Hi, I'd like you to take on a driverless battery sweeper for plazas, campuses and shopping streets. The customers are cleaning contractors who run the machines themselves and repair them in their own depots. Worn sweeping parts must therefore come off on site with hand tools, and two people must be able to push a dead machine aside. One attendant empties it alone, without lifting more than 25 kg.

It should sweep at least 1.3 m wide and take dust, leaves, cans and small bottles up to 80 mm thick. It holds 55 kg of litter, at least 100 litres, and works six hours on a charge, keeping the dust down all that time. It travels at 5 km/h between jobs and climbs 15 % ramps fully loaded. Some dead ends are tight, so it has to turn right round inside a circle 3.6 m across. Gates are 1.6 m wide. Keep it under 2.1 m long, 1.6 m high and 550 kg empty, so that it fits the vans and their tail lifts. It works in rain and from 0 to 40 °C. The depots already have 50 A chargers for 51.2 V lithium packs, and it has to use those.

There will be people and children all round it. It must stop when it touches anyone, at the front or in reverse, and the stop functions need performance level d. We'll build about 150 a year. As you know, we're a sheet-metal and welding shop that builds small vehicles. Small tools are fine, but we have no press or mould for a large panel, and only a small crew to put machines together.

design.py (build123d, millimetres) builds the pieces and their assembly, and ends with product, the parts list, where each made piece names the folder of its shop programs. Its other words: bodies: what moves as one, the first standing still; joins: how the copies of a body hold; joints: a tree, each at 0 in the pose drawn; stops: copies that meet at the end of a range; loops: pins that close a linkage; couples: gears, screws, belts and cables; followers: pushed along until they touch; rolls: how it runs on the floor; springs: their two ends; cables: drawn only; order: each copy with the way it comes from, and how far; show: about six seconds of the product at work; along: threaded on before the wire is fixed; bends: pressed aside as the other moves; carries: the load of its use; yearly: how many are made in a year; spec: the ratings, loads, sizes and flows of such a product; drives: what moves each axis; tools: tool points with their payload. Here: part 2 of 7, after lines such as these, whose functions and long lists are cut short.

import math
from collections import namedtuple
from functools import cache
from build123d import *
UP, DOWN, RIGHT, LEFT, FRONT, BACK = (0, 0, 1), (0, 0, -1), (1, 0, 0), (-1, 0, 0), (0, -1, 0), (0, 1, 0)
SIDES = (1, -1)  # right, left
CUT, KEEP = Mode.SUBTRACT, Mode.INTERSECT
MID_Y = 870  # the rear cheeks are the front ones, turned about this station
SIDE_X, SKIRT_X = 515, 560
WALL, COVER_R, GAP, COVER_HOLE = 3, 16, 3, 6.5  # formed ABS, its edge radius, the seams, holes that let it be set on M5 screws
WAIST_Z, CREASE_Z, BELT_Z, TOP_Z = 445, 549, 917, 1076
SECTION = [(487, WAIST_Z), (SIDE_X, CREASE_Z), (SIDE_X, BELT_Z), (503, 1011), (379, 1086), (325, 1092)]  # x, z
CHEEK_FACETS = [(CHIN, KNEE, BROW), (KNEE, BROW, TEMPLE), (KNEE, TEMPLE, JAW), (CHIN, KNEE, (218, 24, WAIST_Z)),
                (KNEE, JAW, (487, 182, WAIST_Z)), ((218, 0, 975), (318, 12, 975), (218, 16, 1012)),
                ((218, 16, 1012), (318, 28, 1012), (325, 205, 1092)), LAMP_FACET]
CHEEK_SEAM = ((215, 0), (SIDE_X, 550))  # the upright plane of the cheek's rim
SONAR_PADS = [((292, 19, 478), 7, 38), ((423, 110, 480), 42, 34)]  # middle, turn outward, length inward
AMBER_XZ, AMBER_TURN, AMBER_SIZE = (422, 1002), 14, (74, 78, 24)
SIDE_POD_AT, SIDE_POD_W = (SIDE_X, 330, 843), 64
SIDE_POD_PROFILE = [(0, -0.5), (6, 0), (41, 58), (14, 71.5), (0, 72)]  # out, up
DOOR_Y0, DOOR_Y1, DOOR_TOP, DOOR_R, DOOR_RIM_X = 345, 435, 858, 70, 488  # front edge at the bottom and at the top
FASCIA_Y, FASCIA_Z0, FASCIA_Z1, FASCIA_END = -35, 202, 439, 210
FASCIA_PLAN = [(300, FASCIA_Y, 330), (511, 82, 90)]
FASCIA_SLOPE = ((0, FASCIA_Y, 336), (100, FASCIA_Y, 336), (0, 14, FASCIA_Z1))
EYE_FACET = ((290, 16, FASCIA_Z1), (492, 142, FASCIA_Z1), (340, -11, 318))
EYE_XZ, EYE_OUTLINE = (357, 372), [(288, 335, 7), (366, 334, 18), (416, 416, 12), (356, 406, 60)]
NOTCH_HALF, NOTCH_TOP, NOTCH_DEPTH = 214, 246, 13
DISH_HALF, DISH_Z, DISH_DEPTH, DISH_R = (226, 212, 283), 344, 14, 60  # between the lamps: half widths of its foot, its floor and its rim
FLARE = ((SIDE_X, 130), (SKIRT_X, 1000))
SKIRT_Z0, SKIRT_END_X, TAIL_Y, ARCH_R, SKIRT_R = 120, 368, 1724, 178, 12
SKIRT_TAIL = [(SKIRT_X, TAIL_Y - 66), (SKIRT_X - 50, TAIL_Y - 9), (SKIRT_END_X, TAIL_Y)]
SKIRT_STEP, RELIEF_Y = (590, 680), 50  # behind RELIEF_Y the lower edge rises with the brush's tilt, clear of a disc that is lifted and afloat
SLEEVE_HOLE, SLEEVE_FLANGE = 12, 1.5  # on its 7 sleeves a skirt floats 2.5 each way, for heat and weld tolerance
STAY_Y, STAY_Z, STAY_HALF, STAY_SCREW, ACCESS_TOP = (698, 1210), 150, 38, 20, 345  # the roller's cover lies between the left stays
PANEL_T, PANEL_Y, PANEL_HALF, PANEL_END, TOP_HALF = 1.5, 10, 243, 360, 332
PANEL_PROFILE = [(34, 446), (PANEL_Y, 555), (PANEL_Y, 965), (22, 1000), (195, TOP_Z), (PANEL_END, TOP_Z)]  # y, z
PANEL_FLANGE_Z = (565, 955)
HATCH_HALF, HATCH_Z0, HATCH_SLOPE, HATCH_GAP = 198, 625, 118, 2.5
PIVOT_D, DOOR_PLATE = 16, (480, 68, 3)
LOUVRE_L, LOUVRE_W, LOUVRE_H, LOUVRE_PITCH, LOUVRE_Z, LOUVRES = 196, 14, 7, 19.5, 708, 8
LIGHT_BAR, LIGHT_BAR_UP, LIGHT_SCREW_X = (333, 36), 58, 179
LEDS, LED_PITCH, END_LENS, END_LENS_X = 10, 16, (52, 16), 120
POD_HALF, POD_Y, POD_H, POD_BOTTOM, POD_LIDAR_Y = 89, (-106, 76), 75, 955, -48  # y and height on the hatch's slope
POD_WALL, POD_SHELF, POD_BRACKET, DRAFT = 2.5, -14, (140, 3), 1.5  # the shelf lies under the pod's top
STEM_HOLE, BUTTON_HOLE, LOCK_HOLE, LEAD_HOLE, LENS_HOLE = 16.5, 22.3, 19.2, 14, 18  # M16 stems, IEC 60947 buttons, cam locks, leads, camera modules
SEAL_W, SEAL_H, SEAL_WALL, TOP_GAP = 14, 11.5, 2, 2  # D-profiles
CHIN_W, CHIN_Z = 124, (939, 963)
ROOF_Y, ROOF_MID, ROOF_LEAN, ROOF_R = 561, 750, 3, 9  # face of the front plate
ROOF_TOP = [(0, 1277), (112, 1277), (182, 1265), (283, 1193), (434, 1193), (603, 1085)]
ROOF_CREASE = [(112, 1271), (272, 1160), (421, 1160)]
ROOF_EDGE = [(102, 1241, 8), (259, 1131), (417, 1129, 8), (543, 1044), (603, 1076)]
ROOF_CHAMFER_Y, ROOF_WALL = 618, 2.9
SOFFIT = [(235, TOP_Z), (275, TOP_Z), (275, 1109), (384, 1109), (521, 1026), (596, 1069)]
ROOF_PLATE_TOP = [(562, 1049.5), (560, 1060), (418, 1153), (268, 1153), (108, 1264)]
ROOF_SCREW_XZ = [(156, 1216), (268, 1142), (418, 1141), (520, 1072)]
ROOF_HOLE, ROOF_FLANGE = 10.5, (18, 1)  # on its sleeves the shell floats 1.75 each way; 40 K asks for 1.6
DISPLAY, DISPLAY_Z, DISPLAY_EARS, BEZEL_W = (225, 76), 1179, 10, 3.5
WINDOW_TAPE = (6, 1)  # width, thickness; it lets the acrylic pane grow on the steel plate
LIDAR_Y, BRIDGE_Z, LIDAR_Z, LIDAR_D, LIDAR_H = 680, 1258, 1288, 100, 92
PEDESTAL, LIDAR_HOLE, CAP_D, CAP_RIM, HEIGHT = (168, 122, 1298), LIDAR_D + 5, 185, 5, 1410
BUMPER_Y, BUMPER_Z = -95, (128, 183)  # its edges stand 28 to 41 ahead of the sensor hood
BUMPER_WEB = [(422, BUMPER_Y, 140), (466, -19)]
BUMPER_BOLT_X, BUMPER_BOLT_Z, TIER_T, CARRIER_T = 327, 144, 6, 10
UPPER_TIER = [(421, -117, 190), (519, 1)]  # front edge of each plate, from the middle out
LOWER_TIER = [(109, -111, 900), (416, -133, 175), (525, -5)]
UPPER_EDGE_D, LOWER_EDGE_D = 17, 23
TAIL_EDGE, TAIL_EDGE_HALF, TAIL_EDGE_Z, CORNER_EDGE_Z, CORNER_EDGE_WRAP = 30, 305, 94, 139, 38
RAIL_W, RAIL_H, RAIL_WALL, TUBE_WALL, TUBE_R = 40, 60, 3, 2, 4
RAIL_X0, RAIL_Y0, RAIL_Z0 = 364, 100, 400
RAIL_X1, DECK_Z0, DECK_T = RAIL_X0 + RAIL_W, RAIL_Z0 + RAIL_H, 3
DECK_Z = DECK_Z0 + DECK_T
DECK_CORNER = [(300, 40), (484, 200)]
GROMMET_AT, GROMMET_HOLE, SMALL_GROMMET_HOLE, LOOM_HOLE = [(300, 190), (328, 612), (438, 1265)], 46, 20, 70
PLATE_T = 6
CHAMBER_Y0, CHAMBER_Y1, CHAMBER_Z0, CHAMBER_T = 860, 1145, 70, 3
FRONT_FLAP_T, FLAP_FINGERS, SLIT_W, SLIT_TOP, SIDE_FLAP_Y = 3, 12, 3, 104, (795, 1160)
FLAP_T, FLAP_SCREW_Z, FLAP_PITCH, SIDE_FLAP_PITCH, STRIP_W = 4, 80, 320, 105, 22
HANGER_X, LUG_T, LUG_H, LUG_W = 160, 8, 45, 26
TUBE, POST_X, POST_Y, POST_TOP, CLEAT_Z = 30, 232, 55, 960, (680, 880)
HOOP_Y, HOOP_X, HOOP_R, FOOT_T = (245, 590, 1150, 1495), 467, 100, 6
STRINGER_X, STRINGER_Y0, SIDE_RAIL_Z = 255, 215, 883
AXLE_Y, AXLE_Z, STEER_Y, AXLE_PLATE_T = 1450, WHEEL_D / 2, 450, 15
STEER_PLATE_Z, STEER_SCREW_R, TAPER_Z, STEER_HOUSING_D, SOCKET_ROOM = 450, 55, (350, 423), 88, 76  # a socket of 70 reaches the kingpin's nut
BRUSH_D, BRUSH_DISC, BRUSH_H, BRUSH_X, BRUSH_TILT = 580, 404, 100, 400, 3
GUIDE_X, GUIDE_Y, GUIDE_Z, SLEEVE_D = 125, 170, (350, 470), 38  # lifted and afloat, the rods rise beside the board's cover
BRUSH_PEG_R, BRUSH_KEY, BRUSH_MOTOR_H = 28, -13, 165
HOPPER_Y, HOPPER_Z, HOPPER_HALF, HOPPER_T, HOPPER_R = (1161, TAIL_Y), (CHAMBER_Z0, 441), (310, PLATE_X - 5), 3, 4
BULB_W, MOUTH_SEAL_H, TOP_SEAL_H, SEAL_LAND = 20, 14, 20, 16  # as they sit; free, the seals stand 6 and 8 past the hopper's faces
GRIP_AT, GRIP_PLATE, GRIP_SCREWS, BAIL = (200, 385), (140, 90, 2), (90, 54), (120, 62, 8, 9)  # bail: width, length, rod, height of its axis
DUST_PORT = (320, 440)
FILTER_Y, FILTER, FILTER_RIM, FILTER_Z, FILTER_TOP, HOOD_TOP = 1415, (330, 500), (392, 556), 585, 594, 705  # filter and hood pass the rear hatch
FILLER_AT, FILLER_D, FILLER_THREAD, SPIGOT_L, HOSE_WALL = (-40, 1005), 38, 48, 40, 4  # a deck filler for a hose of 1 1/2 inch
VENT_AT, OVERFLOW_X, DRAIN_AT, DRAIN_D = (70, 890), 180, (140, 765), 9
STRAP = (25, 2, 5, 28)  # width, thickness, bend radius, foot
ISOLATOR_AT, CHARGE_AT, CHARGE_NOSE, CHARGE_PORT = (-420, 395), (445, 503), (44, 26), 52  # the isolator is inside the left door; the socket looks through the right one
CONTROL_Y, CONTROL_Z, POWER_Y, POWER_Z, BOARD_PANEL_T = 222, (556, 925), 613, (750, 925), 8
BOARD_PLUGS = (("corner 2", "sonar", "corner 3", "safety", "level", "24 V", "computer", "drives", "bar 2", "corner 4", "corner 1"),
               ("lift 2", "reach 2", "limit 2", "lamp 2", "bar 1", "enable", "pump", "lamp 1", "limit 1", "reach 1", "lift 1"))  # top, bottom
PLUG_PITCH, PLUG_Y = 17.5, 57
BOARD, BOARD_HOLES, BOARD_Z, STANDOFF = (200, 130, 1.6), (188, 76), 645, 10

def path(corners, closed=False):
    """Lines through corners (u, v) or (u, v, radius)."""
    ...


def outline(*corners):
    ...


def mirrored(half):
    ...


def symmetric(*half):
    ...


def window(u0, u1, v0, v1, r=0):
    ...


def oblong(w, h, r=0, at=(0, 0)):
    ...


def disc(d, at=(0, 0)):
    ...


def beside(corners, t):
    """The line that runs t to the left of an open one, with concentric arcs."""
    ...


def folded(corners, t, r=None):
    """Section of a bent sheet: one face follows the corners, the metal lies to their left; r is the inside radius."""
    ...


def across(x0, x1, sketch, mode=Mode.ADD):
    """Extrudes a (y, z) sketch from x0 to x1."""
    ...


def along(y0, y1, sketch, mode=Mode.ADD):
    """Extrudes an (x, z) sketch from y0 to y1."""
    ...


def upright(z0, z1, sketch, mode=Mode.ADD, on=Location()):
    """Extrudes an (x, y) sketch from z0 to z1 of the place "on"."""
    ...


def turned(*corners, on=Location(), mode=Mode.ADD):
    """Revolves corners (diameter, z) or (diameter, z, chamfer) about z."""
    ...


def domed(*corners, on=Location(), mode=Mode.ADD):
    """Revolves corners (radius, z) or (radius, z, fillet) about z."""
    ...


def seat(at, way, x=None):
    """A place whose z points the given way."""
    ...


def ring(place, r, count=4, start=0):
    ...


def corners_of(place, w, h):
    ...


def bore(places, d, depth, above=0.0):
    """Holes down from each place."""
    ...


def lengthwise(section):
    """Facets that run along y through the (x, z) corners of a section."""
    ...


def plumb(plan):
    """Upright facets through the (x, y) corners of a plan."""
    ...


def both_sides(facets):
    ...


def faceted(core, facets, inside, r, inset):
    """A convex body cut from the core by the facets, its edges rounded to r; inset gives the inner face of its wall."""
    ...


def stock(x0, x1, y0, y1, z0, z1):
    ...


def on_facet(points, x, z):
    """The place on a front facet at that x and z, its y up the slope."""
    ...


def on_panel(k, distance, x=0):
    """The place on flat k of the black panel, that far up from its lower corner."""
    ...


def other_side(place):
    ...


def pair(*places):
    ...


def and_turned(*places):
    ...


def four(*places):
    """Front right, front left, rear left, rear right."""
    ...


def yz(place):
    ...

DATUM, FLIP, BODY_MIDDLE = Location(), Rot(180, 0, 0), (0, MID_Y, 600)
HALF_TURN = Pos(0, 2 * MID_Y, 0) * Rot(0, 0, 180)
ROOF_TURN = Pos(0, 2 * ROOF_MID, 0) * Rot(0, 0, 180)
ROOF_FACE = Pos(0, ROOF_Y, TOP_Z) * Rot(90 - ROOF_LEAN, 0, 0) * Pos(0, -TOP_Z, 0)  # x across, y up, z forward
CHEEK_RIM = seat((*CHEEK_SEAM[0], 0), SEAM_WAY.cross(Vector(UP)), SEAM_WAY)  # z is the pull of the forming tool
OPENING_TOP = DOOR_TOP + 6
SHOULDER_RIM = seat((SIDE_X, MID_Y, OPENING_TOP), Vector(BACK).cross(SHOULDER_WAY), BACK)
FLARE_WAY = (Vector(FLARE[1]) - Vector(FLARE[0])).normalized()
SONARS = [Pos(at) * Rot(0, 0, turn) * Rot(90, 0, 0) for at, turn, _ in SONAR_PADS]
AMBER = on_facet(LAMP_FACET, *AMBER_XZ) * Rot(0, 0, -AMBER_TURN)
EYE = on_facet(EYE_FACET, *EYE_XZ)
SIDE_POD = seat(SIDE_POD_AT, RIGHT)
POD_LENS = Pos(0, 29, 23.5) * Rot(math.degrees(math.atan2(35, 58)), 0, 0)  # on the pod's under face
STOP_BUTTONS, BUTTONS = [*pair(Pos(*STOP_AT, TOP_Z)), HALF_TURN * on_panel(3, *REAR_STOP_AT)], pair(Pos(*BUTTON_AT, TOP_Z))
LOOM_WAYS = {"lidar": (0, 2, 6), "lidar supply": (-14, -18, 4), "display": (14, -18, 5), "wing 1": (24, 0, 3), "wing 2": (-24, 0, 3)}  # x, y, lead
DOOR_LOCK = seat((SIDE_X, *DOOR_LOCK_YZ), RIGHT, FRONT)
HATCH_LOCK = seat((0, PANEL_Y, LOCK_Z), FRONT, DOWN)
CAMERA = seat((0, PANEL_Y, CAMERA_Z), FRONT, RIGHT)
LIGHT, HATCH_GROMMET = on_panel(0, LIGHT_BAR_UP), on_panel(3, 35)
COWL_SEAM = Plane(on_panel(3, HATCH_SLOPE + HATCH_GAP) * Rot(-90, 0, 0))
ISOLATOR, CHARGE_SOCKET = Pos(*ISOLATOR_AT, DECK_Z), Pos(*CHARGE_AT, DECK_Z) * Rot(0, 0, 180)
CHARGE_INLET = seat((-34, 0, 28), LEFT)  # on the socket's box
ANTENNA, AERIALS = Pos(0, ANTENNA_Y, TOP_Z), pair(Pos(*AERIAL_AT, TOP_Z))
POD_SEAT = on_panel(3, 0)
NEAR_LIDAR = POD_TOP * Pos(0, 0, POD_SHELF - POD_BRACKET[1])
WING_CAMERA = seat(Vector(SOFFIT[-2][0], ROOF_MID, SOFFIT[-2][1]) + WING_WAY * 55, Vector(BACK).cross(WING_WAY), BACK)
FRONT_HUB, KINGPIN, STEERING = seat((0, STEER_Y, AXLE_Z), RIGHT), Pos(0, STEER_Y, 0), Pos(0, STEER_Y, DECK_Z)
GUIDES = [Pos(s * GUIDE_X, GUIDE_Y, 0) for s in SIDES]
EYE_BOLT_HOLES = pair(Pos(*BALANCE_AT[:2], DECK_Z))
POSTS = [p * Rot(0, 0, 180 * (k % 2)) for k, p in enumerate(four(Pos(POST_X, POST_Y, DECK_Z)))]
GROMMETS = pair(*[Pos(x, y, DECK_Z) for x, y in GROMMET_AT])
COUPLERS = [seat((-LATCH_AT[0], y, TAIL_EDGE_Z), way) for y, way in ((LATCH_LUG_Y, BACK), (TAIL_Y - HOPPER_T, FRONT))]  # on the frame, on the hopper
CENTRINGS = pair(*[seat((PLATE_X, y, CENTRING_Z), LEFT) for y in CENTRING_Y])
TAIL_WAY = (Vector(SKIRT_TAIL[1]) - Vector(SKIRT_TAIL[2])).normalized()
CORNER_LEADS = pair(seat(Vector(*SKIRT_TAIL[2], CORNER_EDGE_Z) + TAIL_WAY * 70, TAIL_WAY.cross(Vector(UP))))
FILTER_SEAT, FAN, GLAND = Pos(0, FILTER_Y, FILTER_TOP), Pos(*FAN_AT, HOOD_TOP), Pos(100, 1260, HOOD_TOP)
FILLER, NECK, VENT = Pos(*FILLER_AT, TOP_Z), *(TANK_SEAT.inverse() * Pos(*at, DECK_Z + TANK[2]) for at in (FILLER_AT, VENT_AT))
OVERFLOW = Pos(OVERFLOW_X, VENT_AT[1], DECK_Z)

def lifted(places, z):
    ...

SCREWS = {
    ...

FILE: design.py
    "roof": ("Button", 5, 16, [turn * ROOF_FACE * Pos(s * x, z, WALL + ROOF_FLANGE[1]) for turn in (DATUM, ROOF_TURN) for s in SIDES for x, z in ROOF_SCREW_XZ]),
    "display": ("Button", 5, 10, [ROOF_FACE * Pos(s * (DISPLAY[0] / 2 + 16), DISPLAY_Z, -DISPLAY_EARS - 3) * FLIP for s in SIDES]),
    "lidar": ("Cap", 6, 40, ring(Pos(0, LIDAR_Y, BRIDGE_Z - 3) * FLIP, 34, count=3, start=90)),
}
WASHERED = {  # what lies under the heads: sleeved screws tighten on steel, not on the ABS
    "Wide washer": ("fan", "filter hood", "roller cover"), "Cover sleeve": ("fascia", "skirt noses", "skirts", "stays"), "Roof sleeve": ("roof",),
    "Plain washer": ("roller motor",),
}
NUTTED = {  # these have M6 nylon-insert nuts, after this grip
    "front flap": FRONT_FLAP_T + 2 * CHAMBER_T, "rear flap": FLAP_T + 2 * CHAMBER_T, "side flaps": FLAP_T + 2 * CHAMBER_T, "shaker": CHAMBER_T + 8,
    "handles": GRIP_PLATE[2] + HOPPER_T,
}
RIVETED = {  # these go into rivet nuts: what the screw clamps, and the wall that the nut is set in
    "straps": (STRAP[1], DECK_T), "pump": (4, DECK_T), "services": (4, DECK_T), "battery": (6, DECK_T), "feet": (FOOT_T, DECK_T),
    "control panel": (BOARD_PANEL_T, TUBE_WALL), "power panel": (BOARD_PANEL_T, TUBE_WALL), "panel tops": (PANEL_T, TUBE_WALL), "top cover": (PANEL_T, TUBE_WALL),
    "cheeks": (WALL, TUBE_WALL), "shoulders": (WALL, TUBE_WALL), "hinges": (WALL + 6, TUBE_WALL), "cleats": (RAIL_WALL + PANEL_T, 3),
    "lidar bracket": (PANEL_T, POD_BRACKET[1]), "roof": (WALL + ROOF_FLANGE[1], 3), "roof feet": (2 + PANEL_T, TUBE_WALL),
}  # all screws without a locking nut go in with medium thread-locker, of a grade for plastics on the covers
RIVET_NUTS = {5: (7, 6.8, 5.5), 6: (9, 8, 6.5), 8: (11, 10, 8)}  # hole, length behind the wall as set, thread length
HEADS = {"Cap": {5: (8.5, 5, 4), 6: (10, 6, 5), 8: (13, 8, 6), 10: (16, 10, 8)}, "Tapping": {4.2: (8, 3.1, 2.5)},  # across, high, key
         "Button": {3: (5.7, 1.65, 2), 5: (9.5, 2.75, 3), 6: (10.5, 3.3, 4), 10: (17.5, 5.5, 6)}}
PITCH = {3: 0.5, 5: 0.8, 6: 1, 8: 1.25, 10: 1.5}
CLEARANCE = {3: 3.4, 4.2: 4.6, 5: 5.5, 6: 6.6, 8: 9, 10: 11}  # ISO 273, medium

# Units held through a panel by a nut on an M16 stem: their places, and the panel's thickness.
STEMS = {
    "sonars": (four(*SONARS), WALL), "corner lamps": (four(AMBER), WALL), "head lamps": (pair(EYE), WALL),
    "camera": ([CAMERA], PANEL_T), "antennas": (and_turned(ANTENNA), PANEL_T), "aerials": (AERIALS, PANEL_T),
    "wing cameras": (pair(WING_CAMERA), 2), "gland": ([GLAND], WALL), "overflow": ([OVERFLOW], DECK_T),
    "frame coupler": (COUPLERS[:1], LUG_T), "hopper coupler": (COUPLERS[1:], HOPPER_T), "centring": (CENTRINGS, PLATE_T),
}


def screw_holes(*names, tapped=False, at=DATUM, d=None):
    """Holes for those sets of screws in a piece that stands at "at"."""
    for name in names:
        _, thread, length, places = SCREWS[name]
        bore([at.inverse() * p for p in places], d or (thread if tapped else CLEARANCE[thread]), length + 3, above=1)


def rivet_holes(*names, at=DATUM):
    for name in names:
        screw_holes(name, at=at, d=RIVET_NUTS[SCREWS[name][1]][0])


def head_holes(name, at):
    """Holes that pass screw and key through a tube's near wall, so that the screw clamps only the far one."""
    bore([at.inverse() * p for p in SCREWS[name][3]], 10.5, 0, above=TUBE)


def rivet_kind(name):
    return SCREWS[name][1], RIVETED[name][1]


# ======== Formed covers. Each *_form(inset) is the outer body, or at inset = WALL the forming tool ========

def shell_of(form, wall=WALL):
    add(form(0))
    add(form(wall), mode=CUT)


def on_its_rim(cover, rim):
    """The cover as it lies on the trimming plate."""
    with BuildPart() as formed:
        add(rim.inverse() * cover)
    return formed.part


def seen_from(place, points):
    """(x, y, z[, radius]) corners as they lie in the x and y of a place."""
    return [(*tuple(Plane(place).to_local_coords(Vector(*p[:3])))[:2], *p[3:]) for p in points]


@cache
def cheek_form(inset):
    with BuildPart() as form:
        add(faceted(stock(190, 600, -50, 590, WAIST_Z - 12, 1200), CHEEK_FACETS + lengthwise(SECTION), BODY_MIDDLE, COVER_R, inset))
        for place, (_, _, length) in zip(SONARS, SONAR_PADS):  # pads that aim the sensors level
            sides = [((21, 0, 0), (21, 9, 0), (36, 0, -20)), ((-length, 0, 0), (-length, 9, 0), (-length - 45, 0, -24)),
                     ((0, -21, 0), (9, -21, 0), (0, -28, -20))]
            add(place * faceted(stock(-110, 50, -40, 34, -34, -7), sides, (0, 0, -15), 7, inset))
    return form.part


def door_opening():
    """The cheek's share of the door opening, along the pull."""
    return outline(*seen_from(CHEEK_RIM, [(SECTION[0][0] - 11, DOOR_Y0 - 14, WAIST_Z - 40), (SIDE_X, DOOR_Y0 + 18, CREASE_Z, 20),
                                          (SIDE_X, DOOR_Y1 - 2, OPENING_TOP, DOOR_R + 4), (SIDE_X, 620, OPENING_TOP), (SIDE_X, 620, WAIST_Z - 40)]))


@cache
def cheek_shell():
    with BuildPart() as cheek:
        shell_of(cheek_form)
        split(bisect_by=Plane(CHEEK_RIM))
        split(bisect_by=Plane.XY.offset(WAIST_Z))
        upright(-1, 300, door_opening(), CUT, on=CHEEK_RIM)
        bore([*SONARS, AMBER], STEM_HOLE, 6, above=1)
        bore([SIDE_POD * Pos(0, 14, 0)], LEAD_HOLE, 6, above=1)
        screw_holes("cheeks", d=COVER_HOLE)
        screw_holes("camera pods")
    return cheek.part


def make_right_cheek():
    return on_its_rim(cheek_shell(), CHEEK_RIM)


def make_left_cheek():
    return on_its_rim(cheek_shell().mirror(Plane.YZ), other_side(CHEEK_RIM))


@cache
def shoulder_form(inset):
    return faceted(stock(290, 600, 190, 2 * MID_Y - 190, 830, 1200), lengthwise(SECTION[1:]), BODY_MIDDLE, COVER_R, inset)


def shoulder_ends():
    """What is trimmed off each end, where the shoulder meets the cheeks."""
    (x0, y0), (x1, y1) = CHEEK_SEAM
    seam = [(x, y0 + (x - x0) * (y1 - y0) / (x1 - x0) + GAP + 1, z) for x, z in [(SIDE_X, 830), *SECTION[2:-1], (289, 1096)]]
    line = seen_from(SHOULDER_RIM, seam)
    line[1:-1] = [(u, v, 20) for u, v in line[1:-1]]
    line += [(-800, line[-1][1]), (-800, line[0][1])]
    return [outline(*[(s * u, *rest) for u, *rest in line]) for s in SIDES]


def make_shoulder():
    with BuildPart() as shoulder:
        shell_of(shoulder_form)
        split(bisect_by=Plane(SHOULDER_RIM))
        for end in shoulder_ends():
            upright(-1, 200, end, CUT, on=SHOULDER_RIM)
        screw_holes("shoulders", "hinges", d=COVER_HOLE)
    return on_its_rim(shoulder.part, SHOULDER_RIM)


@cache
def door_form(inset):
    edge_r, x0 = 8, DOOR_RIM_X - 10
    half = [(MID_Y - DOOR_Y0 - edge_r - 2, WAIST_Z + edge_r, 12), (MID_Y - DOOR_Y1 - edge_r, DOOR_TOP - edge_r, DOOR_R)]
    with BuildPart() as core:
        with BuildSketch(Plane.YZ.offset(x0)):
            add(Pos(MID_Y, 0) * symmetric(*half))
        extrude(amount=SIDE_X - edge_r - x0, taper=3)
    chin = [(DOOR_RIM_X + 7, WAIST_Z), (SIDE_X, CREASE_Z)]
    return faceted(core.part.solid(), lengthwise(chin), BODY_MIDDLE, edge_r, inset)


@cache
def make_side_door():
    with BuildPart() as door:
        shell_of(door_form)
        split(bisect_by=Plane.YZ.offset(DOOR_RIM_X))
        bore([DOOR_LOCK], LOCK_HOLE, 6, above=1)
        screw_holes("doors")
    return door.part


def make_charge_door():  # the side door, with a port for the charge socket
    with BuildPart() as door:
        add(make_side_door())
        bore([CHARGE_SOCKET * CHARGE_INLET], CHARGE_PORT, 0, above=50)
    return door.part


def make_door_plate():  # spreads the hinges' torque
    w, h, t = DOOR_PLATE
    with BuildPart() as plate:
        across(SIDE_X - WALL - t, SIDE_X - WALL, oblong(w, h, 10, (MID_Y, DOOR_TOP - 15 - h / 2)))
        screw_holes("doors")
    return plate.part


SKIRT_NOSE_FACET = ((*FLARE[0], 392), (*FLARE[1], 392), (FLARE[0][0] - 24, FLARE[0][1], FASCIA_Z1))


def fascia_plan():
    end = Vector(FLARE[0]) + FLARE_WAY * 110
    corner = Vector(FLARE[0]) + FLARE_WAY * (FASCIA_PLAN[1][1] - FLARE[0][1])
    return mirrored([FASCIA_PLAN[0], (corner.X, corner.Y, FASCIA_PLAN[1][2]), (end.X, end.Y)])


@cache
def fascia_form(inset):
    r = 12
    with BuildPart() as core:
        upright(FASCIA_Z0 - 8, FASCIA_Z1 + 4, outline(*beside(fascia_plan(), r)))
    with BuildPart() as form:
        add(faceted(core.part.solid(), [FASCIA_SLOPE, *both_sides([EYE_FACET, SKIRT_NOSE_FACET])], (0, 200, 250), r, inset))
        floor, top, half = FASCIA_Y + NOTCH_DEPTH, NOTCH_TOP - 9, NOTCH_HALF - 4  # the step under the lower edge
        slopes = [((0, floor, top), (9, floor, top), (0, FASCIA_Y, NOTCH_TOP)),
                  *both_sides([((half, floor, top), (half + 40, floor, top - 40), (NOTCH_HALF, FASCIA_Y, NOTCH_TOP))])]
        add(faceted(stock(-400, 400, FASCIA_Y - 10, floor - 3, 160, 300), slopes, (0, FASCIA_Y, 200), 3, -inset), mode=CUT)
        lip = [e for e in form.edges(Select.LAST).filter_by(Axis.X) if abs(e.center().Y - FASCIA_Y - inset) < 0.01 and abs(e.center().Z - NOTCH_TOP) < 5]
        fillet(lip, 6 - inset)
        (_, y0, z0), _, (_, y1, z1) = FASCIA_SLOPE  # the dish in the slope
        foot, deepest = (DISH_HALF[0], y0 + (y1 - y0) * (DISH_Z - z0) / (z1 - z0), DISH_Z), (DISH_HALF[1], y1 + DISH_DEPTH, z1)
        dish = [((0, *foot[1:]), foot, deepest), *both_sides([(foot, deepest, (DISH_HALF[2], y1, z1))])]
        add(faceted(stock(-400, 400, -200, 100, z0 - 20, z1 + 80), dish, (0, -150, z1), DISH_R, -inset), mode=CUT)
    return form.part


def relief_z(y):
    """The lower edge of fascia and skirt over the side brush."""
    return FASCIA_Z0 + (y - RELIEF_Y) * math.tan(math.radians(BRUSH_TILT))


def make_fascia():
    with BuildPart() as fascia:
        shell_of(fascia_form)
        upright(FASCIA_Z0, FASCIA_Z1, window(-600, 600, -100, FASCIA_END), KEEP)
        across(-600, 600, outline((RELIEF_Y, FASCIA_Z0), (FASCIA_END, FASCIA_Z0), (FASCIA_END, relief_z(FASCIA_END))), CUT)
        bore(pair(EYE), STEM_HOLE, 6, above=1)
        screw_holes("fascia", d=SLEEVE_HOLE)
    return fascia.part


@cache
def skirt_form(inset):
    plan = [*FLARE, *SKIRT_TAIL]
    tops = [SKIRT_NOSE_FACET, *lengthwise([(SKIRT_X, 388), (492, FASCIA_Z1)]),
            ((*plan[2], 370), (*plan[3], 370), (SKIRT_END_X, TAIL_Y - 12, FASCIA_Z1))]
    core = stock(SKIRT_END_X - 10, 600, FASCIA_END - 10, 1800, SKIRT_Z0 - 5, FASCIA_Z1 + 5)
    return faceted(core, plumb(plan) + tops, (0, MID_Y, 250), SKIRT_R, inset)


def skirt_waste():
    """The step over the side brush, and the wheel arch."""
    return [outline((150, relief_z(150)), (SKIRT_STEP[0], relief_z(SKIRT_STEP[0]), 30), (SKIRT_STEP[1] + 22, SKIRT_Z0 - 20), (150, SKIRT_Z0 - 20)),
            disc(2 * ARCH_R, (AXLE_Y, AXLE_Z))]


@cache
def skirt_shell():
    with BuildPart() as skirt:
        shell_of(skirt_form)
        upright(SKIRT_Z0, FASCIA_Z1, window(SKIRT_END_X, 600, FASCIA_END + GAP, 1800), KEEP)
        for waste in skirt_waste():
            across(0, 600, waste, CUT)
        screw_holes("skirts", "skirt noses", d=SLEEVE_HOLE)
        bore(CORNER_LEADS[:1], LEAD_HOLE, 1, above=6)
    return skirt.part


def make_right_skirt():
    with BuildPart() as skirt:
        add(skirt_shell())
        screw_holes("stays", d=SLEEVE_HOLE)
    return skirt.part


def roller_opening(inset=0):
    y0, y1, top = STAY_Y[0] + inset, STAY_Y[1] - inset, ACCESS_TOP - inset
    return outline((y0, SKIRT_Z0 - 20), (y1, SKIRT_Z0 - 20), (y1, top, 20 - inset), (y0, top, 20 - inset))


def make_left_skirt():
    with BuildPart() as skirt:
        add(skirt_shell().mirror(Plane.YZ))
        across(-600, 0, roller_opening(), CUT)
        screw_holes("stays", d=SLEEVE_HOLE)
    return skirt.part


def make_roller_cover():  # a fixed guard, unscrewed for a roller change
    with BuildPart() as cover:
        upright(SKIRT_Z0, ACCESS_TOP, folded([(-SKIRT_X, STAY_Y[1]), *[(-x, y) for x, y in FLARE[::-1]]], WALL, 4))
        across(-600, 0, roller_opening(GAP), KEEP)
        screw_holes("roller cover", d=8.5)
    return cover.part


@cache
def roof_form(inset):
    def face(x, z):
        return tuple((ROOF_FACE * Pos(x, z, WALL)).position)

    def bevel(k, crease, y=ROOF_CHAMFER_Y):
        return [(x, y, z) for x, z in ROOF_TOP[k:k + 2]] + [face(*ROOF_CREASE[crease])]

    def with_rear(facets):
        return facets + [[(x, 2 * ROOF_MID - y, z) for x, y, z in f] for f in facets]

    tops, band = lengthwise(ROOF_TOP), [face(0, 1000), face(100, 1000), face(0, 1200)]
    core, inside = stock(-612, 612, 500, 1000, 1020, 1400), (0, ROOF_MID, 1100)
    peak = [tops[0], *both_sides(tops[1:3]), *with_rear([band, bevel(0, 0, 590), *both_sides([bevel(2, 1, ROOF_CHAMFER_Y - 6)])])]
    wings = [tops[3], *both_sides(tops[4:]), *with_rear([band, bevel(3, 2), *both_sides([bevel(4, 2)])])]
    base, top, high = PEDESTAL
    with BuildPart() as form:
        add(faceted(core, wings, inside, ROOF_R, inset + 0.1))
        add(faceted(core, peak, inside, ROOF_R, inset))
        flank = beside([(base / 2 + 11, ROOF_TOP[0][1] - 10), (top / 2, high, ROOF_R), (0, high)], inset)
        domed((0, 1250), (flank[0][0], 1250), *flank, on=Pos(0, LIDAR_Y, 0))
    return form.part


def roof_waste():
    """What is trimmed from under the roof's front and rear bands."""
    (x0, z0), (x1, z1) = ROOF_EDGE[-2:]
    beyond = (2 * x1 - x0, 2 * z1 - z0)
    return symmetric(*ROOF_EDGE[:-1], beyond, (beyond[0], 980))


def make_roof():
    with BuildPart() as roof:
        shell_of(roof_form, ROOF_WALL)
        upright(1030, HEIGHT, oblong(2 * ROOF_TOP[-1][0], 2 * (ROOF_MID - ROOF_Y + WALL), at=(0, ROOF_MID)), KEEP)  # flats at the wing tips seat it for trimming
        along(500, 1000, roof_waste(), CUT)
        bore([Pos(0, LIDAR_Y, PEDESTAL[2])], LIDAR_HOLE, 6, above=1)
        screw_holes("roof", d=ROOF_HOLE)
    return roof.part

# ======== Sheet covers ========

def panel_blank():
    """The black panel between two cheeks: chin, face, brow, slope and top, with a flange back along each post."""
    across(-TOP_HALF, TOP_HALF, folded(PANEL_PROFILE[::-1], PANEL_T))
    upright(-600, 20, symmetric((PANEL_HALF, -300), (PANEL_HALF, 16), (TOP_HALF, 176), (TOP_HALF, 400)), KEEP, on=on_panel(3, 0))
    x = POST_X + TUBE / 2 + PANEL_T
    upright(*PANEL_FLANGE_Z, folded(mirrored([(x, PANEL_Y), (x, POST_Y + 14)]), PANEL_T))
    upright(-5, 1, oblong(LIGHT_BAR[0] + 1, LIGHT_BAR[1] + 1, 8), CUT, on=LIGHT)
    bore([ANTENNA], STEM_HOLE, 5, above=1)
    screw_holes("cleats", "panel tops", "light bars")


def louvres():
    """Hoods that open downward."""
    l, w, h = LOUVRE_L / 2, LOUVRE_W / 2, LOUVRE_H
    with BuildPart() as hood:
        across(-l, l, outline((-w, -PANEL_T), (w, -PANEL_T), (w, 0), (-w, h)))
        along(-w, w, symmetric((l, -PANEL_T), (l, 0), (l - h, h)), KEEP)
    places = [seat((0, PANEL_Y, LOUVRE_Z + k * LOUVRE_PITCH), FRONT, RIGHT) for k in range(LOUVRES)]
    add([p * hood.part for p in places])
    add([p * hood.part for p in lifted(places, -PANEL_T)], mode=CUT)


def make_end_panel():
    half = HATCH_HALF + HATCH_GAP
    with BuildPart() as panel:
        panel_blank()
        split(bisect_by=COWL_SEAM, keep=Keep.BOTTOM)
        upright(HATCH_Z0 - HATCH_GAP, TOP_Z, window(-half, half, 0, PANEL_END), CUT)
    return panel.part


def make_cowl():
    """Butt-welded to the end panel above the hatch, and ground flush."""
    with BuildPart() as cowl:
        panel_blank()
        split(bisect_by=COWL_SEAM)
    return cowl.part


def make_hatch_sill():
    y = PANEL_Y + PANEL_T
    with BuildPart() as sill:
        across(-HATCH_HALF - 12, HATCH_HALF + 12, folded([(y + 26, HATCH_Z0 + 12), (y, HATCH_Z0 + 12), (y, HATCH_Z0 - 20)], PANEL_T))
    return sill.part


def hatch_blank():
    with BuildPart() as sheet:
        across(-HATCH_HALF, HATCH_HALF, folded([yz(on_panel(3, HATCH_SLOPE)), *PANEL_PROFILE[3:1:-1], (PANEL_Y, HATCH_Z0)], PANEL_T))
        fillet(sheet.edges().filter_by(Axis.Y).group_by(Axis.Z)[0], 6)
        louvres()
        bore([HATCH_LOCK], LOCK_HOLE, 5, above=1)
    return sheet.part


def make_hatch():
    with BuildPart() as hatch:
        add(hatch_blank())
        bore([CAMERA], STEM_HOLE, 5, above=1)
        bore([HATCH_GROMMET], SMALL_GROMMET_HOLE, 5, above=1)  # the lidar's lead
        screw_holes("lidar bracket")
    return hatch.part


def make_rear_hatch():
    with BuildPart() as hatch:
        add(hatch_blank())
        bore([CAMERA], LENS_HOLE, 5, above=1)  # a flush camera, which stays behind the tail's edges
        bore([HALF_TURN * STOP_BUTTONS[2]], BUTTON_HOLE, 5, above=1)
    return hatch.part


def make_lidar_shade():
    """The matt, rounded chin behind the near lidar."""
    low, high = CHIN_Z
    r = (CHIN_W ** 2 / 4 + (high - low) ** 2) / (2 * (high - low))
    with BuildPart() as shade:
        along(PANEL_Y - 2, PANEL_Y, disc(2 * r, (0, low + r)) & window(4 - CHIN_W / 2, CHIN_W / 2 - 4, low - 1, high))
    return shade.part


def make_top_cover():
    with BuildPart() as cover:
        gutter = [(TOP_HALF + 4, TOP_Z - PANEL_T), (TOP_HALF + 4, TOP_Z + 9)]
        along(PANEL_END + TOP_GAP, 2 * MID_Y - PANEL_END - TOP_GAP, folded(mirrored(gutter), PANEL_T))
        bore(AERIALS, STEM_HOLE, 5, above=1)
        bore(STOP_BUTTONS[:2] + BUTTONS, BUTTON_HOLE, 5, above=1)
        bore([FILLER], FILLER_THREAD + 0.5, 5, above=1)
        bore([Pos(0, LIDAR_Y, TOP_Z)], LOOM_HOLE, 5, above=1)  # the roof loom
        screw_holes("top cover", "roof feet")
    return cover.part


def roof_plate_blank():
    upright(-3, 0, symmetric((SOFFIT[1][0], TOP_Z + 0.5), *SOFFIT[2:-1], *ROOF_PLATE_TOP))
    rivet_holes("roof", at=ROOF_FACE)


def make_roof_front_plate():
    with BuildPart() as plate:
        roof_plate_blank()
        upright(-3, 0, oblong(DISPLAY[0] + 1, DISPLAY[1] + 1, 3, (0, DISPLAY_Z)), CUT)
        screw_holes("display", at=ROOF_FACE, d=7.1)  # for M5 self-clinching standoffs
    return plate.part


def make_roof_rear_plate():
    with BuildPart() as plate:
        roof_plate_blank()
    return plate.part


def make_soffit():
    with BuildPart() as soffit:
        along(ROOF_Y - 10, 2 * ROOF_MID - ROOF_Y + 10, folded(SOFFIT, 2))
        for turn in (DATUM, ROOF_TURN):
            split(bisect_by=Plane(turn * ROOF_FACE * Pos(0, 0, -3)), keep=Keep.BOTTOM)
        bore([WING_CAMERA], STEM_HOLE, 5, above=1)
        screw_holes("roof feet")
    return soffit.part


def make_lidar_bridge():
    y0 = (ROOF_FACE * Pos(0, BRIDGE_Z, -3)).position.Y
    with BuildPart() as bridge:
        along(y0, 2 * ROOF_MID - y0, folded(mirrored([(60, BRIDGE_Z - 3), (60, BRIDGE_Z - 26)]), 3))
        bore([Pos(0, LIDAR_Y, BRIDGE_Z)], SMALL_GROMMET_HOLE, 5)
        screw_holes("lidar")
    return bridge.part


def pane_corners():
    (x0, z1, _), (x1, z0) = ROOF_EDGE[:2]
    return mirrored([(x1 - 5, z0 + 2), (x0 - 1, z1 - 1)])


def make_display_window():
    with BuildPart() as pane:
        upright(0, 2, outline(*pane_corners()))
        upright(0, 2, oblong(DISPLAY[0] + 1, DISPLAY[1] + 1, 3, (0, DISPLAY_Z)), CUT)
    return pane.part


def make_window_tape():
    (w, t), rim = WINDOW_TAPE, pane_corners()
    with BuildPart() as tape:
        upright(0, t, outline(*rim) - outline(*beside([rim[-1], *rim, rim[0]], w)[1:-1]))
    return tape.part


def make_lidar_mount():
    with BuildPart() as mount:
        turned((30, 0, 0.5), (90, 0, 1), (90, LIDAR_Z - BRIDGE_Z, 1), (30, LIDAR_Z - BRIDGE_Z, 0.5))
        screw_holes("lidar", at=Pos(0, LIDAR_Y, BRIDGE_Z))
    return mount.part


def make_lidar_bracket():
    (w, t), top = POD_BRACKET, POD_H + POD_SHELF
    with BuildPart() as bracket:
        across(-w / 2, w / 2, folded([(10, 0), (62, 0), (62, top), (POD_LIDAR_Y - 34, top)], t))
        bore([POD_SEAT.inverse() * HATCH_GROMMET], SMALL_GROMMET_HOLE + 10, 0, above=t)
        screw_holes("near lidar", "sensor hood", at=POD_SEAT)
        rivet_holes("lidar bracket", at=POD_SEAT)
    return bracket.part


# ======== Seals, from stock EPDM profiles ========

def d_profile(high, inset=0, wide=SEAL_W):
    """A D that stands on its flat side."""
    return symmetric((wide / 2 - inset, inset), (wide / 2 - inset, high - inset, wide / 2 - inset - 0.5))


def make_strip_seal(length, high):
    with BuildPart() as seal:
        across(-length / 2, length / 2, d_profile(high))
    return seal.part


def hollow_seal(line, wide, high):
    place = seat(line @ 0, line % 0, Vector(UP).cross(line % 0))
    with BuildPart() as seal:
        sweep(place * (d_profile(high, 0, wide) - d_profile(high, SEAL_WALL, wide)), line)
    return seal.part


def make_mouth_seal():
    """Its ends meet the top seal."""
    return hollow_seal(path(beside(scoop_mouth(DECK_Z0 - TOP_SEAL_H + 3), -SEAL_LAND)), BULB_W, MOUTH_SEAL_H)


def make_top_seal():
    return hollow_seal(path(beside(scoop_top(CHAMBER_Y1 + CHAMBER_T), SEAL_LAND)), BULB_W, TOP_SEAL_H)


def make_spout_seal():
    return hollow_seal(oblong(114, 93, 18).outer_wire(), SEAL_W, SEAL_H)


def make_seam_seal():
    """A T-profile in the gap between cowl and top cover."""
    half = TOP_HALF - SEAL_W
    with BuildPart() as seal:
        across(-half, half, symmetric((TOP_GAP / 2, -PANEL_T), (TOP_GAP / 2, 0), (9, 0), (9, 1), (3, 2)))
    return seal.part


def make_hatch_seal():
    """An edge profile on the opening's sides and top, which the hatch squeezes by 0.5."""
    line = [PANEL_PROFILE[-1], *[(*c, 2 * PANEL_T) for c in PANEL_PROFILE[-2:1:-1]], (PANEL_Y, HATCH_Z0 + 13)]

    def sheet(t, margin):
        with BuildPart() as layer:
            across(-HATCH_HALF - margin, HATCH_HALF + margin, folded(line, t))
            split(bisect_by=COWL_SEAM.offset(margin - HATCH_GAP), keep=Keep.BOTTOM)
        return layer.part

    body, panel, hatch = sheet(2.8, 10), sheet(PANEL_T, 11) - sheet(PANEL_T, HATCH_GAP), sheet(2.9, -0.5)
    with BuildPart() as seal:
        add(body)
        add([panel, hatch], mode=CUT)
    return seal.part


@cache
def make_right_cheek_tape():
    """Laps the seam between cheek and shoulder from inside."""
    with BuildPart() as tape:
        add(shoulder_form(WALL))
        add(shoulder_form(WALL + 2), mode=CUT)
        split(bisect_by=Plane(CHEEK_RIM).offset(-13))
        split(bisect_by=Plane(CHEEK_RIM).offset(11), keep=Keep.BOTTOM)
        upright(SIDE_RAIL_Z + TUBE / 2 + 1, HEIGHT, window(TOP_HALF + 8, 600, 200, 700), KEEP)
    return tape.part


def make_left_cheek_tape():
    with BuildPart() as tape:
        add(make_right_cheek_tape().mirror(Plane.YZ))
    return tape.part


def make_lidar_collar():
    with BuildPart() as collar:
        turned((LIDAR_D - 0.6, 1.5), (LIDAR_HOLE + 6, 1.5, 1), (LIDAR_HOLE + 6, 0), (LIDAR_HOLE, 0), (LIDAR_HOLE, -ROOF_WALL), (LIDAR_HOLE + 3, -ROOF_WALL),
               (LIDAR_HOLE, -ROOF_WALL - 2), (LIDAR_D - 0.6, -ROOF_WALL - 2))
    return collar.part


def make_roof_grommet():
    """Closed by a membrane that grips each lead."""
    with BuildPart() as grommet:
        add(make_grommet(LOOM_HOLE, PANEL_T))
        upright(0, 2, disc(LOOM_HOLE - 4))
        for x, y, lead in LOOM_WAYS.values():
            bore([Pos(x, y, 2)], lead, 2)
    return grommet.part


def entry_slot(margin=0):
    return oblong(BOARD[0] - 8 + 2 * margin, 11 + 2 * margin, 5 + margin)


def make_entry_strip():
    with BuildPart() as strip:
        upright(0, 2, entry_slot(2))
        upright(-WALL, 0, entry_slot())
        upright(-WALL - 1.5, -WALL, entry_slot(1))
        for k, name in enumerate(BOARD_PLUGS[0], -(len(BOARD_PLUGS[0]) // 2)):
            bore([Pos(k * PLUG_PITCH, 0, 2)], 8 if name == "24 V" else 5, 8)
    return strip.part


# ======== Moulded covers; z is the pull ========

def screw_bosses(name, at, z, depth, body, count=None):
    """Cored bosses for tapping screws, from z up into the wall of the body"""
    for place in SCREWS[name][3][:count]:
        x, y, _ = (at.inverse() * place).position
        add(Pos(x, y, z) * Solid.make_cone(4.2, 4.6, 45) & body)
        turned((0, 0), (3.4, 0), (3.4 - depth / 50, depth), (0, depth), on=Pos(x, y, z), mode=CUT)


@cache
def cap_form(inset):
    high = HEIGHT - LIDAR_Z - LIDAR_H
    crown = beside([(CAP_D / 2 + 0.1, CAP_RIM - 2), (CAP_D / 2 - 0.3, 12, 4), (45, high, 190), (0, high)], inset)
    with BuildPart() as form:
        domed((0, crown[0][1]), *crown)
    return form.part


def cap_moulding():
    with BuildPart() as cap:
        shell_of(cap_form, POD_WALL)
        split(bisect_by=Plane.XY.offset(CAP_RIM))
        for d, z0, z1 in ((LIDAR_D + 0.8, -9, 24), (LIDAR_D - 30, 0, 27)):  # one ring centres it on the lidar, one seats it
            turned((d, z0), (d + 3, z0), (d + 3.6, z1), (d - 0.6, z1))
    return cap.part


def make_lidar_cap():
    with BuildPart() as cap:
        add(cap_moulding())
        screw_holes("lidar cap", at=Pos(0, LIDAR_Y, LIDAR_Z + LIDAR_H))
    return cap.part


@cache
def visor_form(inset):
    r, (y0, y1), half = 9, POD_Y, POD_HALF
    with BuildPart() as core:
        with BuildSketch(Plane.XY.offset(-40)):
            add(symmetric((half - r, y0 + r, 18), (half - r, y1 - r)))
        extrude(amount=40 + POD_H - r, taper=DRAFT)
    return faceted(core.part.solid(), [((0, 42, POD_H), (9, 42, POD_H), (0, y1, POD_H - 15))], (0, 0, 0), r, inset)


def visor_parting():
    """What lies under the hood's edge: the lidar's view, and the hatch."""
    chin, *brow = [yz(POD_SEAT.inverse() * Pos(0, y, z)) for y, z in ((-46, POD_BOTTOM), (PANEL_Y, POD_BOTTOM), PANEL_PROFILE[2])]
    return outline((-200, POD_H - 11), (-87, POD_H - 11, 5), (*chin, 10), *brow, (0, 0), (200, 0), (200, -100), (-200, -100))


def make_sensor_hood():
    with BuildPart() as hood:
        shell_of(visor_form, POD_WALL)
        across(-200, 200, visor_parting(), CUT)
        screw_bosses("sensor hood", POD_SEAT, POD_H + POD_SHELF, -POD_SHELF - POD_WALL, visor_form(1))
    return hood.part


@cache
def pod_form(inset):
    half, high = SIDE_POD_W / 2, SIDE_POD_PROFILE[-1][1]
    faces = [((0, a[1], a[0]), (9, a[1], a[0]), (0, b[1], b[0])) for a, b in zip(SIDE_POD_PROFILE, SIDE_POD_PROFILE[1:])]
    flank = ((half - 12, 0, 0), (half, high, 0), (half - 1.5, high, 41))
    return faceted(stock(-50, 50, -10, 90, -2, 60), faces + both_sides([flank]), (0, 50, 10), 4, inset)


def make_camera_pod():
    with BuildPart() as pod:
        shell_of(pod_form, POD_WALL)
        split(bisect_by=Plane.XY)
        bore([POD_LENS], LENS_HOLE, POD_WALL + 1, above=1)
        screw_bosses("camera pods", SIDE_POD, 0, 12.5, pod_form(1), count=2)
    return pod.part


# ======== Bumper ========

def make_bumper_web():
    with BuildPart() as web:
        upright(*BUMPER_Z, folded(mirrored(BUMPER_WEB), 3))
        screw_holes("bumper")
    return web.part


def bumper_tier(front, z0, corner):
    """A plate from the front edge to behind the web."""
    x, y = front[-1]
    back = [(x - 16, y + 13), (BUMPER_WEB[1][0] - 8, BUMPER_WEB[1][1] + 4), corner]
    upright(z0, z0 + TIER_T, symmetric(*front, *back))


def make_upper_tier():
    with BuildPart() as tier:
        bumper_tier(UPPER_TIER, BUMPER_Z[1], (418, BUMPER_Y + 35, 100))
    return tier.part


def make_lower_tier():
    with BuildPart() as tier:
        bumper_tier(LOWER_TIER, BUMPER_Z[0] - TIER_T, (412, BUMPER_Y + 10, 130))
    return tier.part


def contact_edge(front, z0, d):
    """A rubber safety edge whose slot grips the rim of a tier."""
    line = Pos(0, 0, z0 + TIER_T / 2) * path(mirrored(front))
    section = symmetric((TIER_T / 2, 0), (TIER_T / 2, -6), (d / 2, -6, 2), (d / 2, d / 2 + 2, d / 2 - 1))
    sweep(seat(line @ 0, line % 0, UP) * section, line)


def make_upper_edge():
    with BuildPart() as edge:
        contact_edge(UPPER_TIER, BUMPER_Z[1], UPPER_EDGE_D)
    return edge.part


def make_lower_edge():
    with BuildPart() as edge:
        contact_edge(LOWER_TIER, BUMPER_Z[0] - TIER_T, LOWER_EDGE_D)
    return edge.part


def tail_edge(corners):
    """A self-adhesive safety edge that stands to the left of its line"""
    line = path(corners)
    with BuildPart() as edge:
        sweep(seat(line @ 0, line % 0, DOWN) * d_profile(TAIL_EDGE, 0, TAIL_EDGE), line)
    return edge.part


def make_hopper_edge():
    return tail_edge(mirrored([(TAIL_EDGE_HALF, TAIL_Y)]))


def make_corner_edge():
    side, corner, end = map(Vector, SKIRT_TAIL)
    first, last = end + TAIL_WAY * 3, corner + (side - corner).normalized() * CORNER_EDGE_WRAP
    return tail_edge([(first.X, first.Y), (corner.X, corner.Y, SKIRT_R), (last.X, last.Y)])


# ======== Bought lamps, sensors and brushes ========

def stem(length=14, d=16):
    turned((0, 0), (d, 0), (d, -length, 0.8), (0, -length))


def make_corner_lamp():
    w, l, h = AMBER_SIZE
    with BuildPart() as lamp:
        with BuildSketch():
            add(symmetric((w / 2 - 5, 5 - l / 2, 22), (w / 2 + 2, 5 + l / 2, 24)))
        extrude(amount=h, taper=14)
        fillet(lamp.edges().group_by(Axis.Z)[-1], 13)
        stem()
    return lamp.part


@cache
def make_right_head_lamp():
    rim = seen_from(EYE, [(*on_facet(EYE_FACET, x, z).position, r + 6) for x, z, r in EYE_OUTLINE])
    with BuildPart() as lamp:
        upright(0, 3, outline(*rim))
        with BuildSketch(Plane.XY.offset(3)):
            add(outline(*beside([rim[-1], *rim, rim[0]], 6)[1:-1]))
        extrude(amount=7)
        fillet(lamp.edges().group_by(Axis.Z)[-1], 5)
        stem()
    return lamp.part


def make_left_head_lamp():
    with BuildPart() as lamp:
        add(make_right_head_lamp().mirror(Plane.YZ))
    return lamp.part


def make_light_bar():
    l, w = LIGHT_BAR
    with BuildPart() as bar:
        upright(-24, 4, oblong(l, w, 8))
        upright(-PANEL_T - 14, -PANEL_T, oblong(2 * LIGHT_SCREW_X + 20, w + 14, 6))
        upright(2, 4, oblong(l - 16, w - 10, 4), CUT)
        with Locations((0, 0, 2)), GridLocations(LED_PITCH, 0, LEDS, 1):
            Cone(6, 3, 2, align=(Align.CENTER, Align.CENTER, Align.MIN))
        for lens in pair(Pos(END_LENS_X, 0, 2)):  # a plain lens at each end, between four screw heads
            upright(0, 1.5, oblong(*END_LENS, 2), on=lens)
            for place in corners_of(lens, END_LENS[0] + 12, END_LENS[1]):
                domed((0, 0), (2.8, 0), (2.8, 1.6, 1.2), (0, 1.6), on=place)
        screw_holes("light bars", tapped=True, at=LIGHT)
    return bar.part


def make_sonar():
    with BuildPart() as sonar:
        turned((0, 0), (26, 0), (26, 3, 1.5), (15, 3), (15, 1), (0, 1))
        stem()
    return sonar.part


def make_sonar_membrane():
    with BuildPart() as membrane:
        turned((0, 1), (15, 1), (15, 3.5, 0.5), (0, 3.5))
    return membrane.part


def make_camera():
    with BuildPart() as camera:
        upright(0, 18, oblong(47, 52, 6))
        upright(13, 18, oblong(39, 34, 4, (0, -5)), CUT)
        domed((0, 13), (11, 13), (11, 17, 3), (0, 17), on=Pos(0, -5, 0))
        stem()
    return camera.part


def make_wing_camera():
    with BuildPart() as camera:
        domed((0, 0), (14, 0), (14, 18, 9), (0, 18))
        stem(10)
    return camera.part


def make_pod_camera():
    with BuildPart() as camera:
        domed((0, -10), (8.95, -10), (8.95, 0), (11, 0), (11, 3, 2), (0, 3))
    return camera.part


def make_antenna():
    with BuildPart() as antenna:
        domed((0, 0), (71, 0), (71, 9), (69, 9), (75, 17), (74, 17), (74, 18), (75, 18), (36, 43, 85), (0, 43))  # plinth, base, seam and radome
        stem()
    return antenna.part


def make_aerial():
    with BuildPart() as aerial:
        domed((0, 0), (18, 0), (18, 10), (11, 16), (9, 70, 7), (0, 70))
        stem()
    return aerial.part


def make_roof_lidar():
    with BuildPart() as lidar:
        turned((0, 0), (LIDAR_D, 0, 1), (LIDAR_D, 10), (LIDAR_D - 4, 10), (LIDAR_D - 4, 76), (0, 76))
        screw_holes("lidar", tapped=True, at=Pos(0, LIDAR_Y, LIDAR_Z))
    return lidar.part


def make_roof_lidar_head():
    with BuildPart() as head:
        turned((0, 76), (LIDAR_D, 76, 1), (LIDAR_D, LIDAR_H, 1), (0, LIDAR_H))
        with Locations((0, 0, 84)), PolarLocations(LIDAR_D / 2, 24, start_angle=7.5):
            Box(5, 5, 16, mode=CUT)  # cooling ribs
        screw_holes("lidar cap", tapped=True, at=Pos(0, LIDAR_Y, LIDAR_Z))
    return head.part


def make_near_lidar():
    with BuildPart() as lidar:
        domed((0, 0), (48, 0), (48, -16), (44, -18), (32, -80, 22), (0, -80))
        screw_holes("near lidar", tapped=True, at=NEAR_LIDAR)
    return lidar.part


def make_display():
    with BuildPart() as display:
        upright(-28, 3, oblong(*DISPLAY, 3, (0, DISPLAY_Z)))
        upright(0, 3, oblong(DISPLAY[0] - 2 * BEZEL_W, DISPLAY[1] - 2 * BEZEL_W, at=(0, DISPLAY_Z)), CUT)
        upright(-DISPLAY_EARS - 3, -DISPLAY_EARS, oblong(DISPLAY[0] + 50, 30, 4, (0, DISPLAY_Z)))
        screw_holes("display", at=ROOF_FACE)
    return display.part


def make_display_matrix():
    with BuildPart() as matrix:
        upright(0, 0.8, oblong(DISPLAY[0] - 8, 54, at=(0, DISPLAY_Z + 7)))
        with Locations((0, DISPLAY_Z + 7, 1)), GridLocations(54, 0, 4, 1):
            Box(52, 52, 1)
    return matrix.part


def make_side_brush():
    """Origin on top of the disc. Two pegs take the drive."""
    tufts = 60

    def tips(r, z):
        return Face(Wire.make_polygon([Vector(r * (1 - 0.035 * (k % 2)), 0, z).rotate(Axis.Z, 180 * k / tufts) for k in range(2 * tufts)]))

    with BuildPart() as brush:
        loft([tips(BRUSH_D / 2, -BRUSH_H), tips(BRUSH_DISC / 2 - 2, -10)], ruled=True)
        turned((0, 0), (BRUSH_DISC, 0, 3), (BRUSH_DISC, -10), (0, -10))
        turned((0, -15), (BRUSH_DISC - 110, -15), (BRUSH_D - 130, -BRUSH_H), (0, -BRUSH_H), mode=CUT)
        for place in ring(DATUM, BRUSH_PEG_R, count=2, start=90):
            turned((0, 0), (10.6, 0), (10.6, 6, 1), (0, 6), on=place)
        bore([DATUM], CLEARANCE[8], 20)
    return brush.part


# ======== Chassis and upper frame ========

def box_tube(w, h, wall=TUBE_WALL):
    return oblong(w, h, TUBE_R) - oblong(w - 2 * wall, h - 2 * wall, TUBE_R - wall)


def wrap(*circles):
    """The taut line round circles (u, v, radius), taken anticlockwise."""
    runs = []
    for (u, v, r), (p, q, s) in zip(circles, circles[1:] + circles[:1]):
        out = math.atan2(q - v, p - u) - math.acos((r - s) / math.hypot(p - u, q - v))
        runs.append((out, Vector(u, v) + Vector(math.cos(out), math.sin(out)) * r, Vector(p, q) + Vector(math.cos(out), math.sin(out)) * s))
    edges = []
    for (u, v, r), before, after in zip(circles, runs[-1:] + runs, runs):
        middle = before[0] + (after[0] - before[0]) % math.tau / 2
        edges += [Edge.make_three_point_arc(before[2], (u + r * math.cos(middle), v + r * math.sin(middle)), after[1]), Edge.make_line(*after[1:])]
    return Wire(edges)


def make_rail():
    half, w = MID_Y - RAIL_Y0, RAIL_W / 2
    with BuildPart() as rail:
        along(-half, half, box_tube(RAIL_W, RAIL_H, RAIL_WALL))
        upright(-RAIL_H, RAIL_H, outline((-w - 1, -half - 1), (w + 1, RAIL_W + 1 - half), (w + 1, half - RAIL_W - 1), (-w - 1, half + 1)), KEEP)
    return rail.part


def make_cross_member():
    with BuildPart() as member:
        across(-RAIL_X0, RAIL_X0, box_tube(RAIL_W, RAIL_H, RAIL_WALL))
        bore([Pos(250, 0, -RAIL_H / 2) * FLIP], 4.5, 6)  # vent for welding
    return member.part


def make_deck():
    with BuildPart() as deck:
        upright(DECK_Z0, DECK_Z, symmetric(*[(x, y, 10) for x, y in DECK_CORNER], *[(x, 2 * MID_Y - y, 10) for x, y in DECK_CORNER[::-1]]))
        upright(DECK_Z0, DECK_Z, oblong(*DUST_PORT, 30, (0, FILTER_Y)), CUT)
        bore([STEERING], SOCKET_ROOM, DECK_T)
        bore(lifted(GUIDES, DECK_Z), SLEEVE_D + 0.3, DECK_T)
        bore(GROMMETS, GROMMET_HOLE, DECK_T)
        bore(POSTS + pair(Pos(*DRAIN_AT, DECK_Z)), DRAIN_D, DECK_T)  # drains, in the posts and under the tank's fittings
        bore([OVERFLOW], STEM_HOLE, DECK_T)
        bore(EYE_BOLT_HOLES, CLEARANCE[8], DECK_T)
        screw_holes("steering gear")
        rivet_holes("straps", "pump", "services", "battery", "feet")
    return deck.part
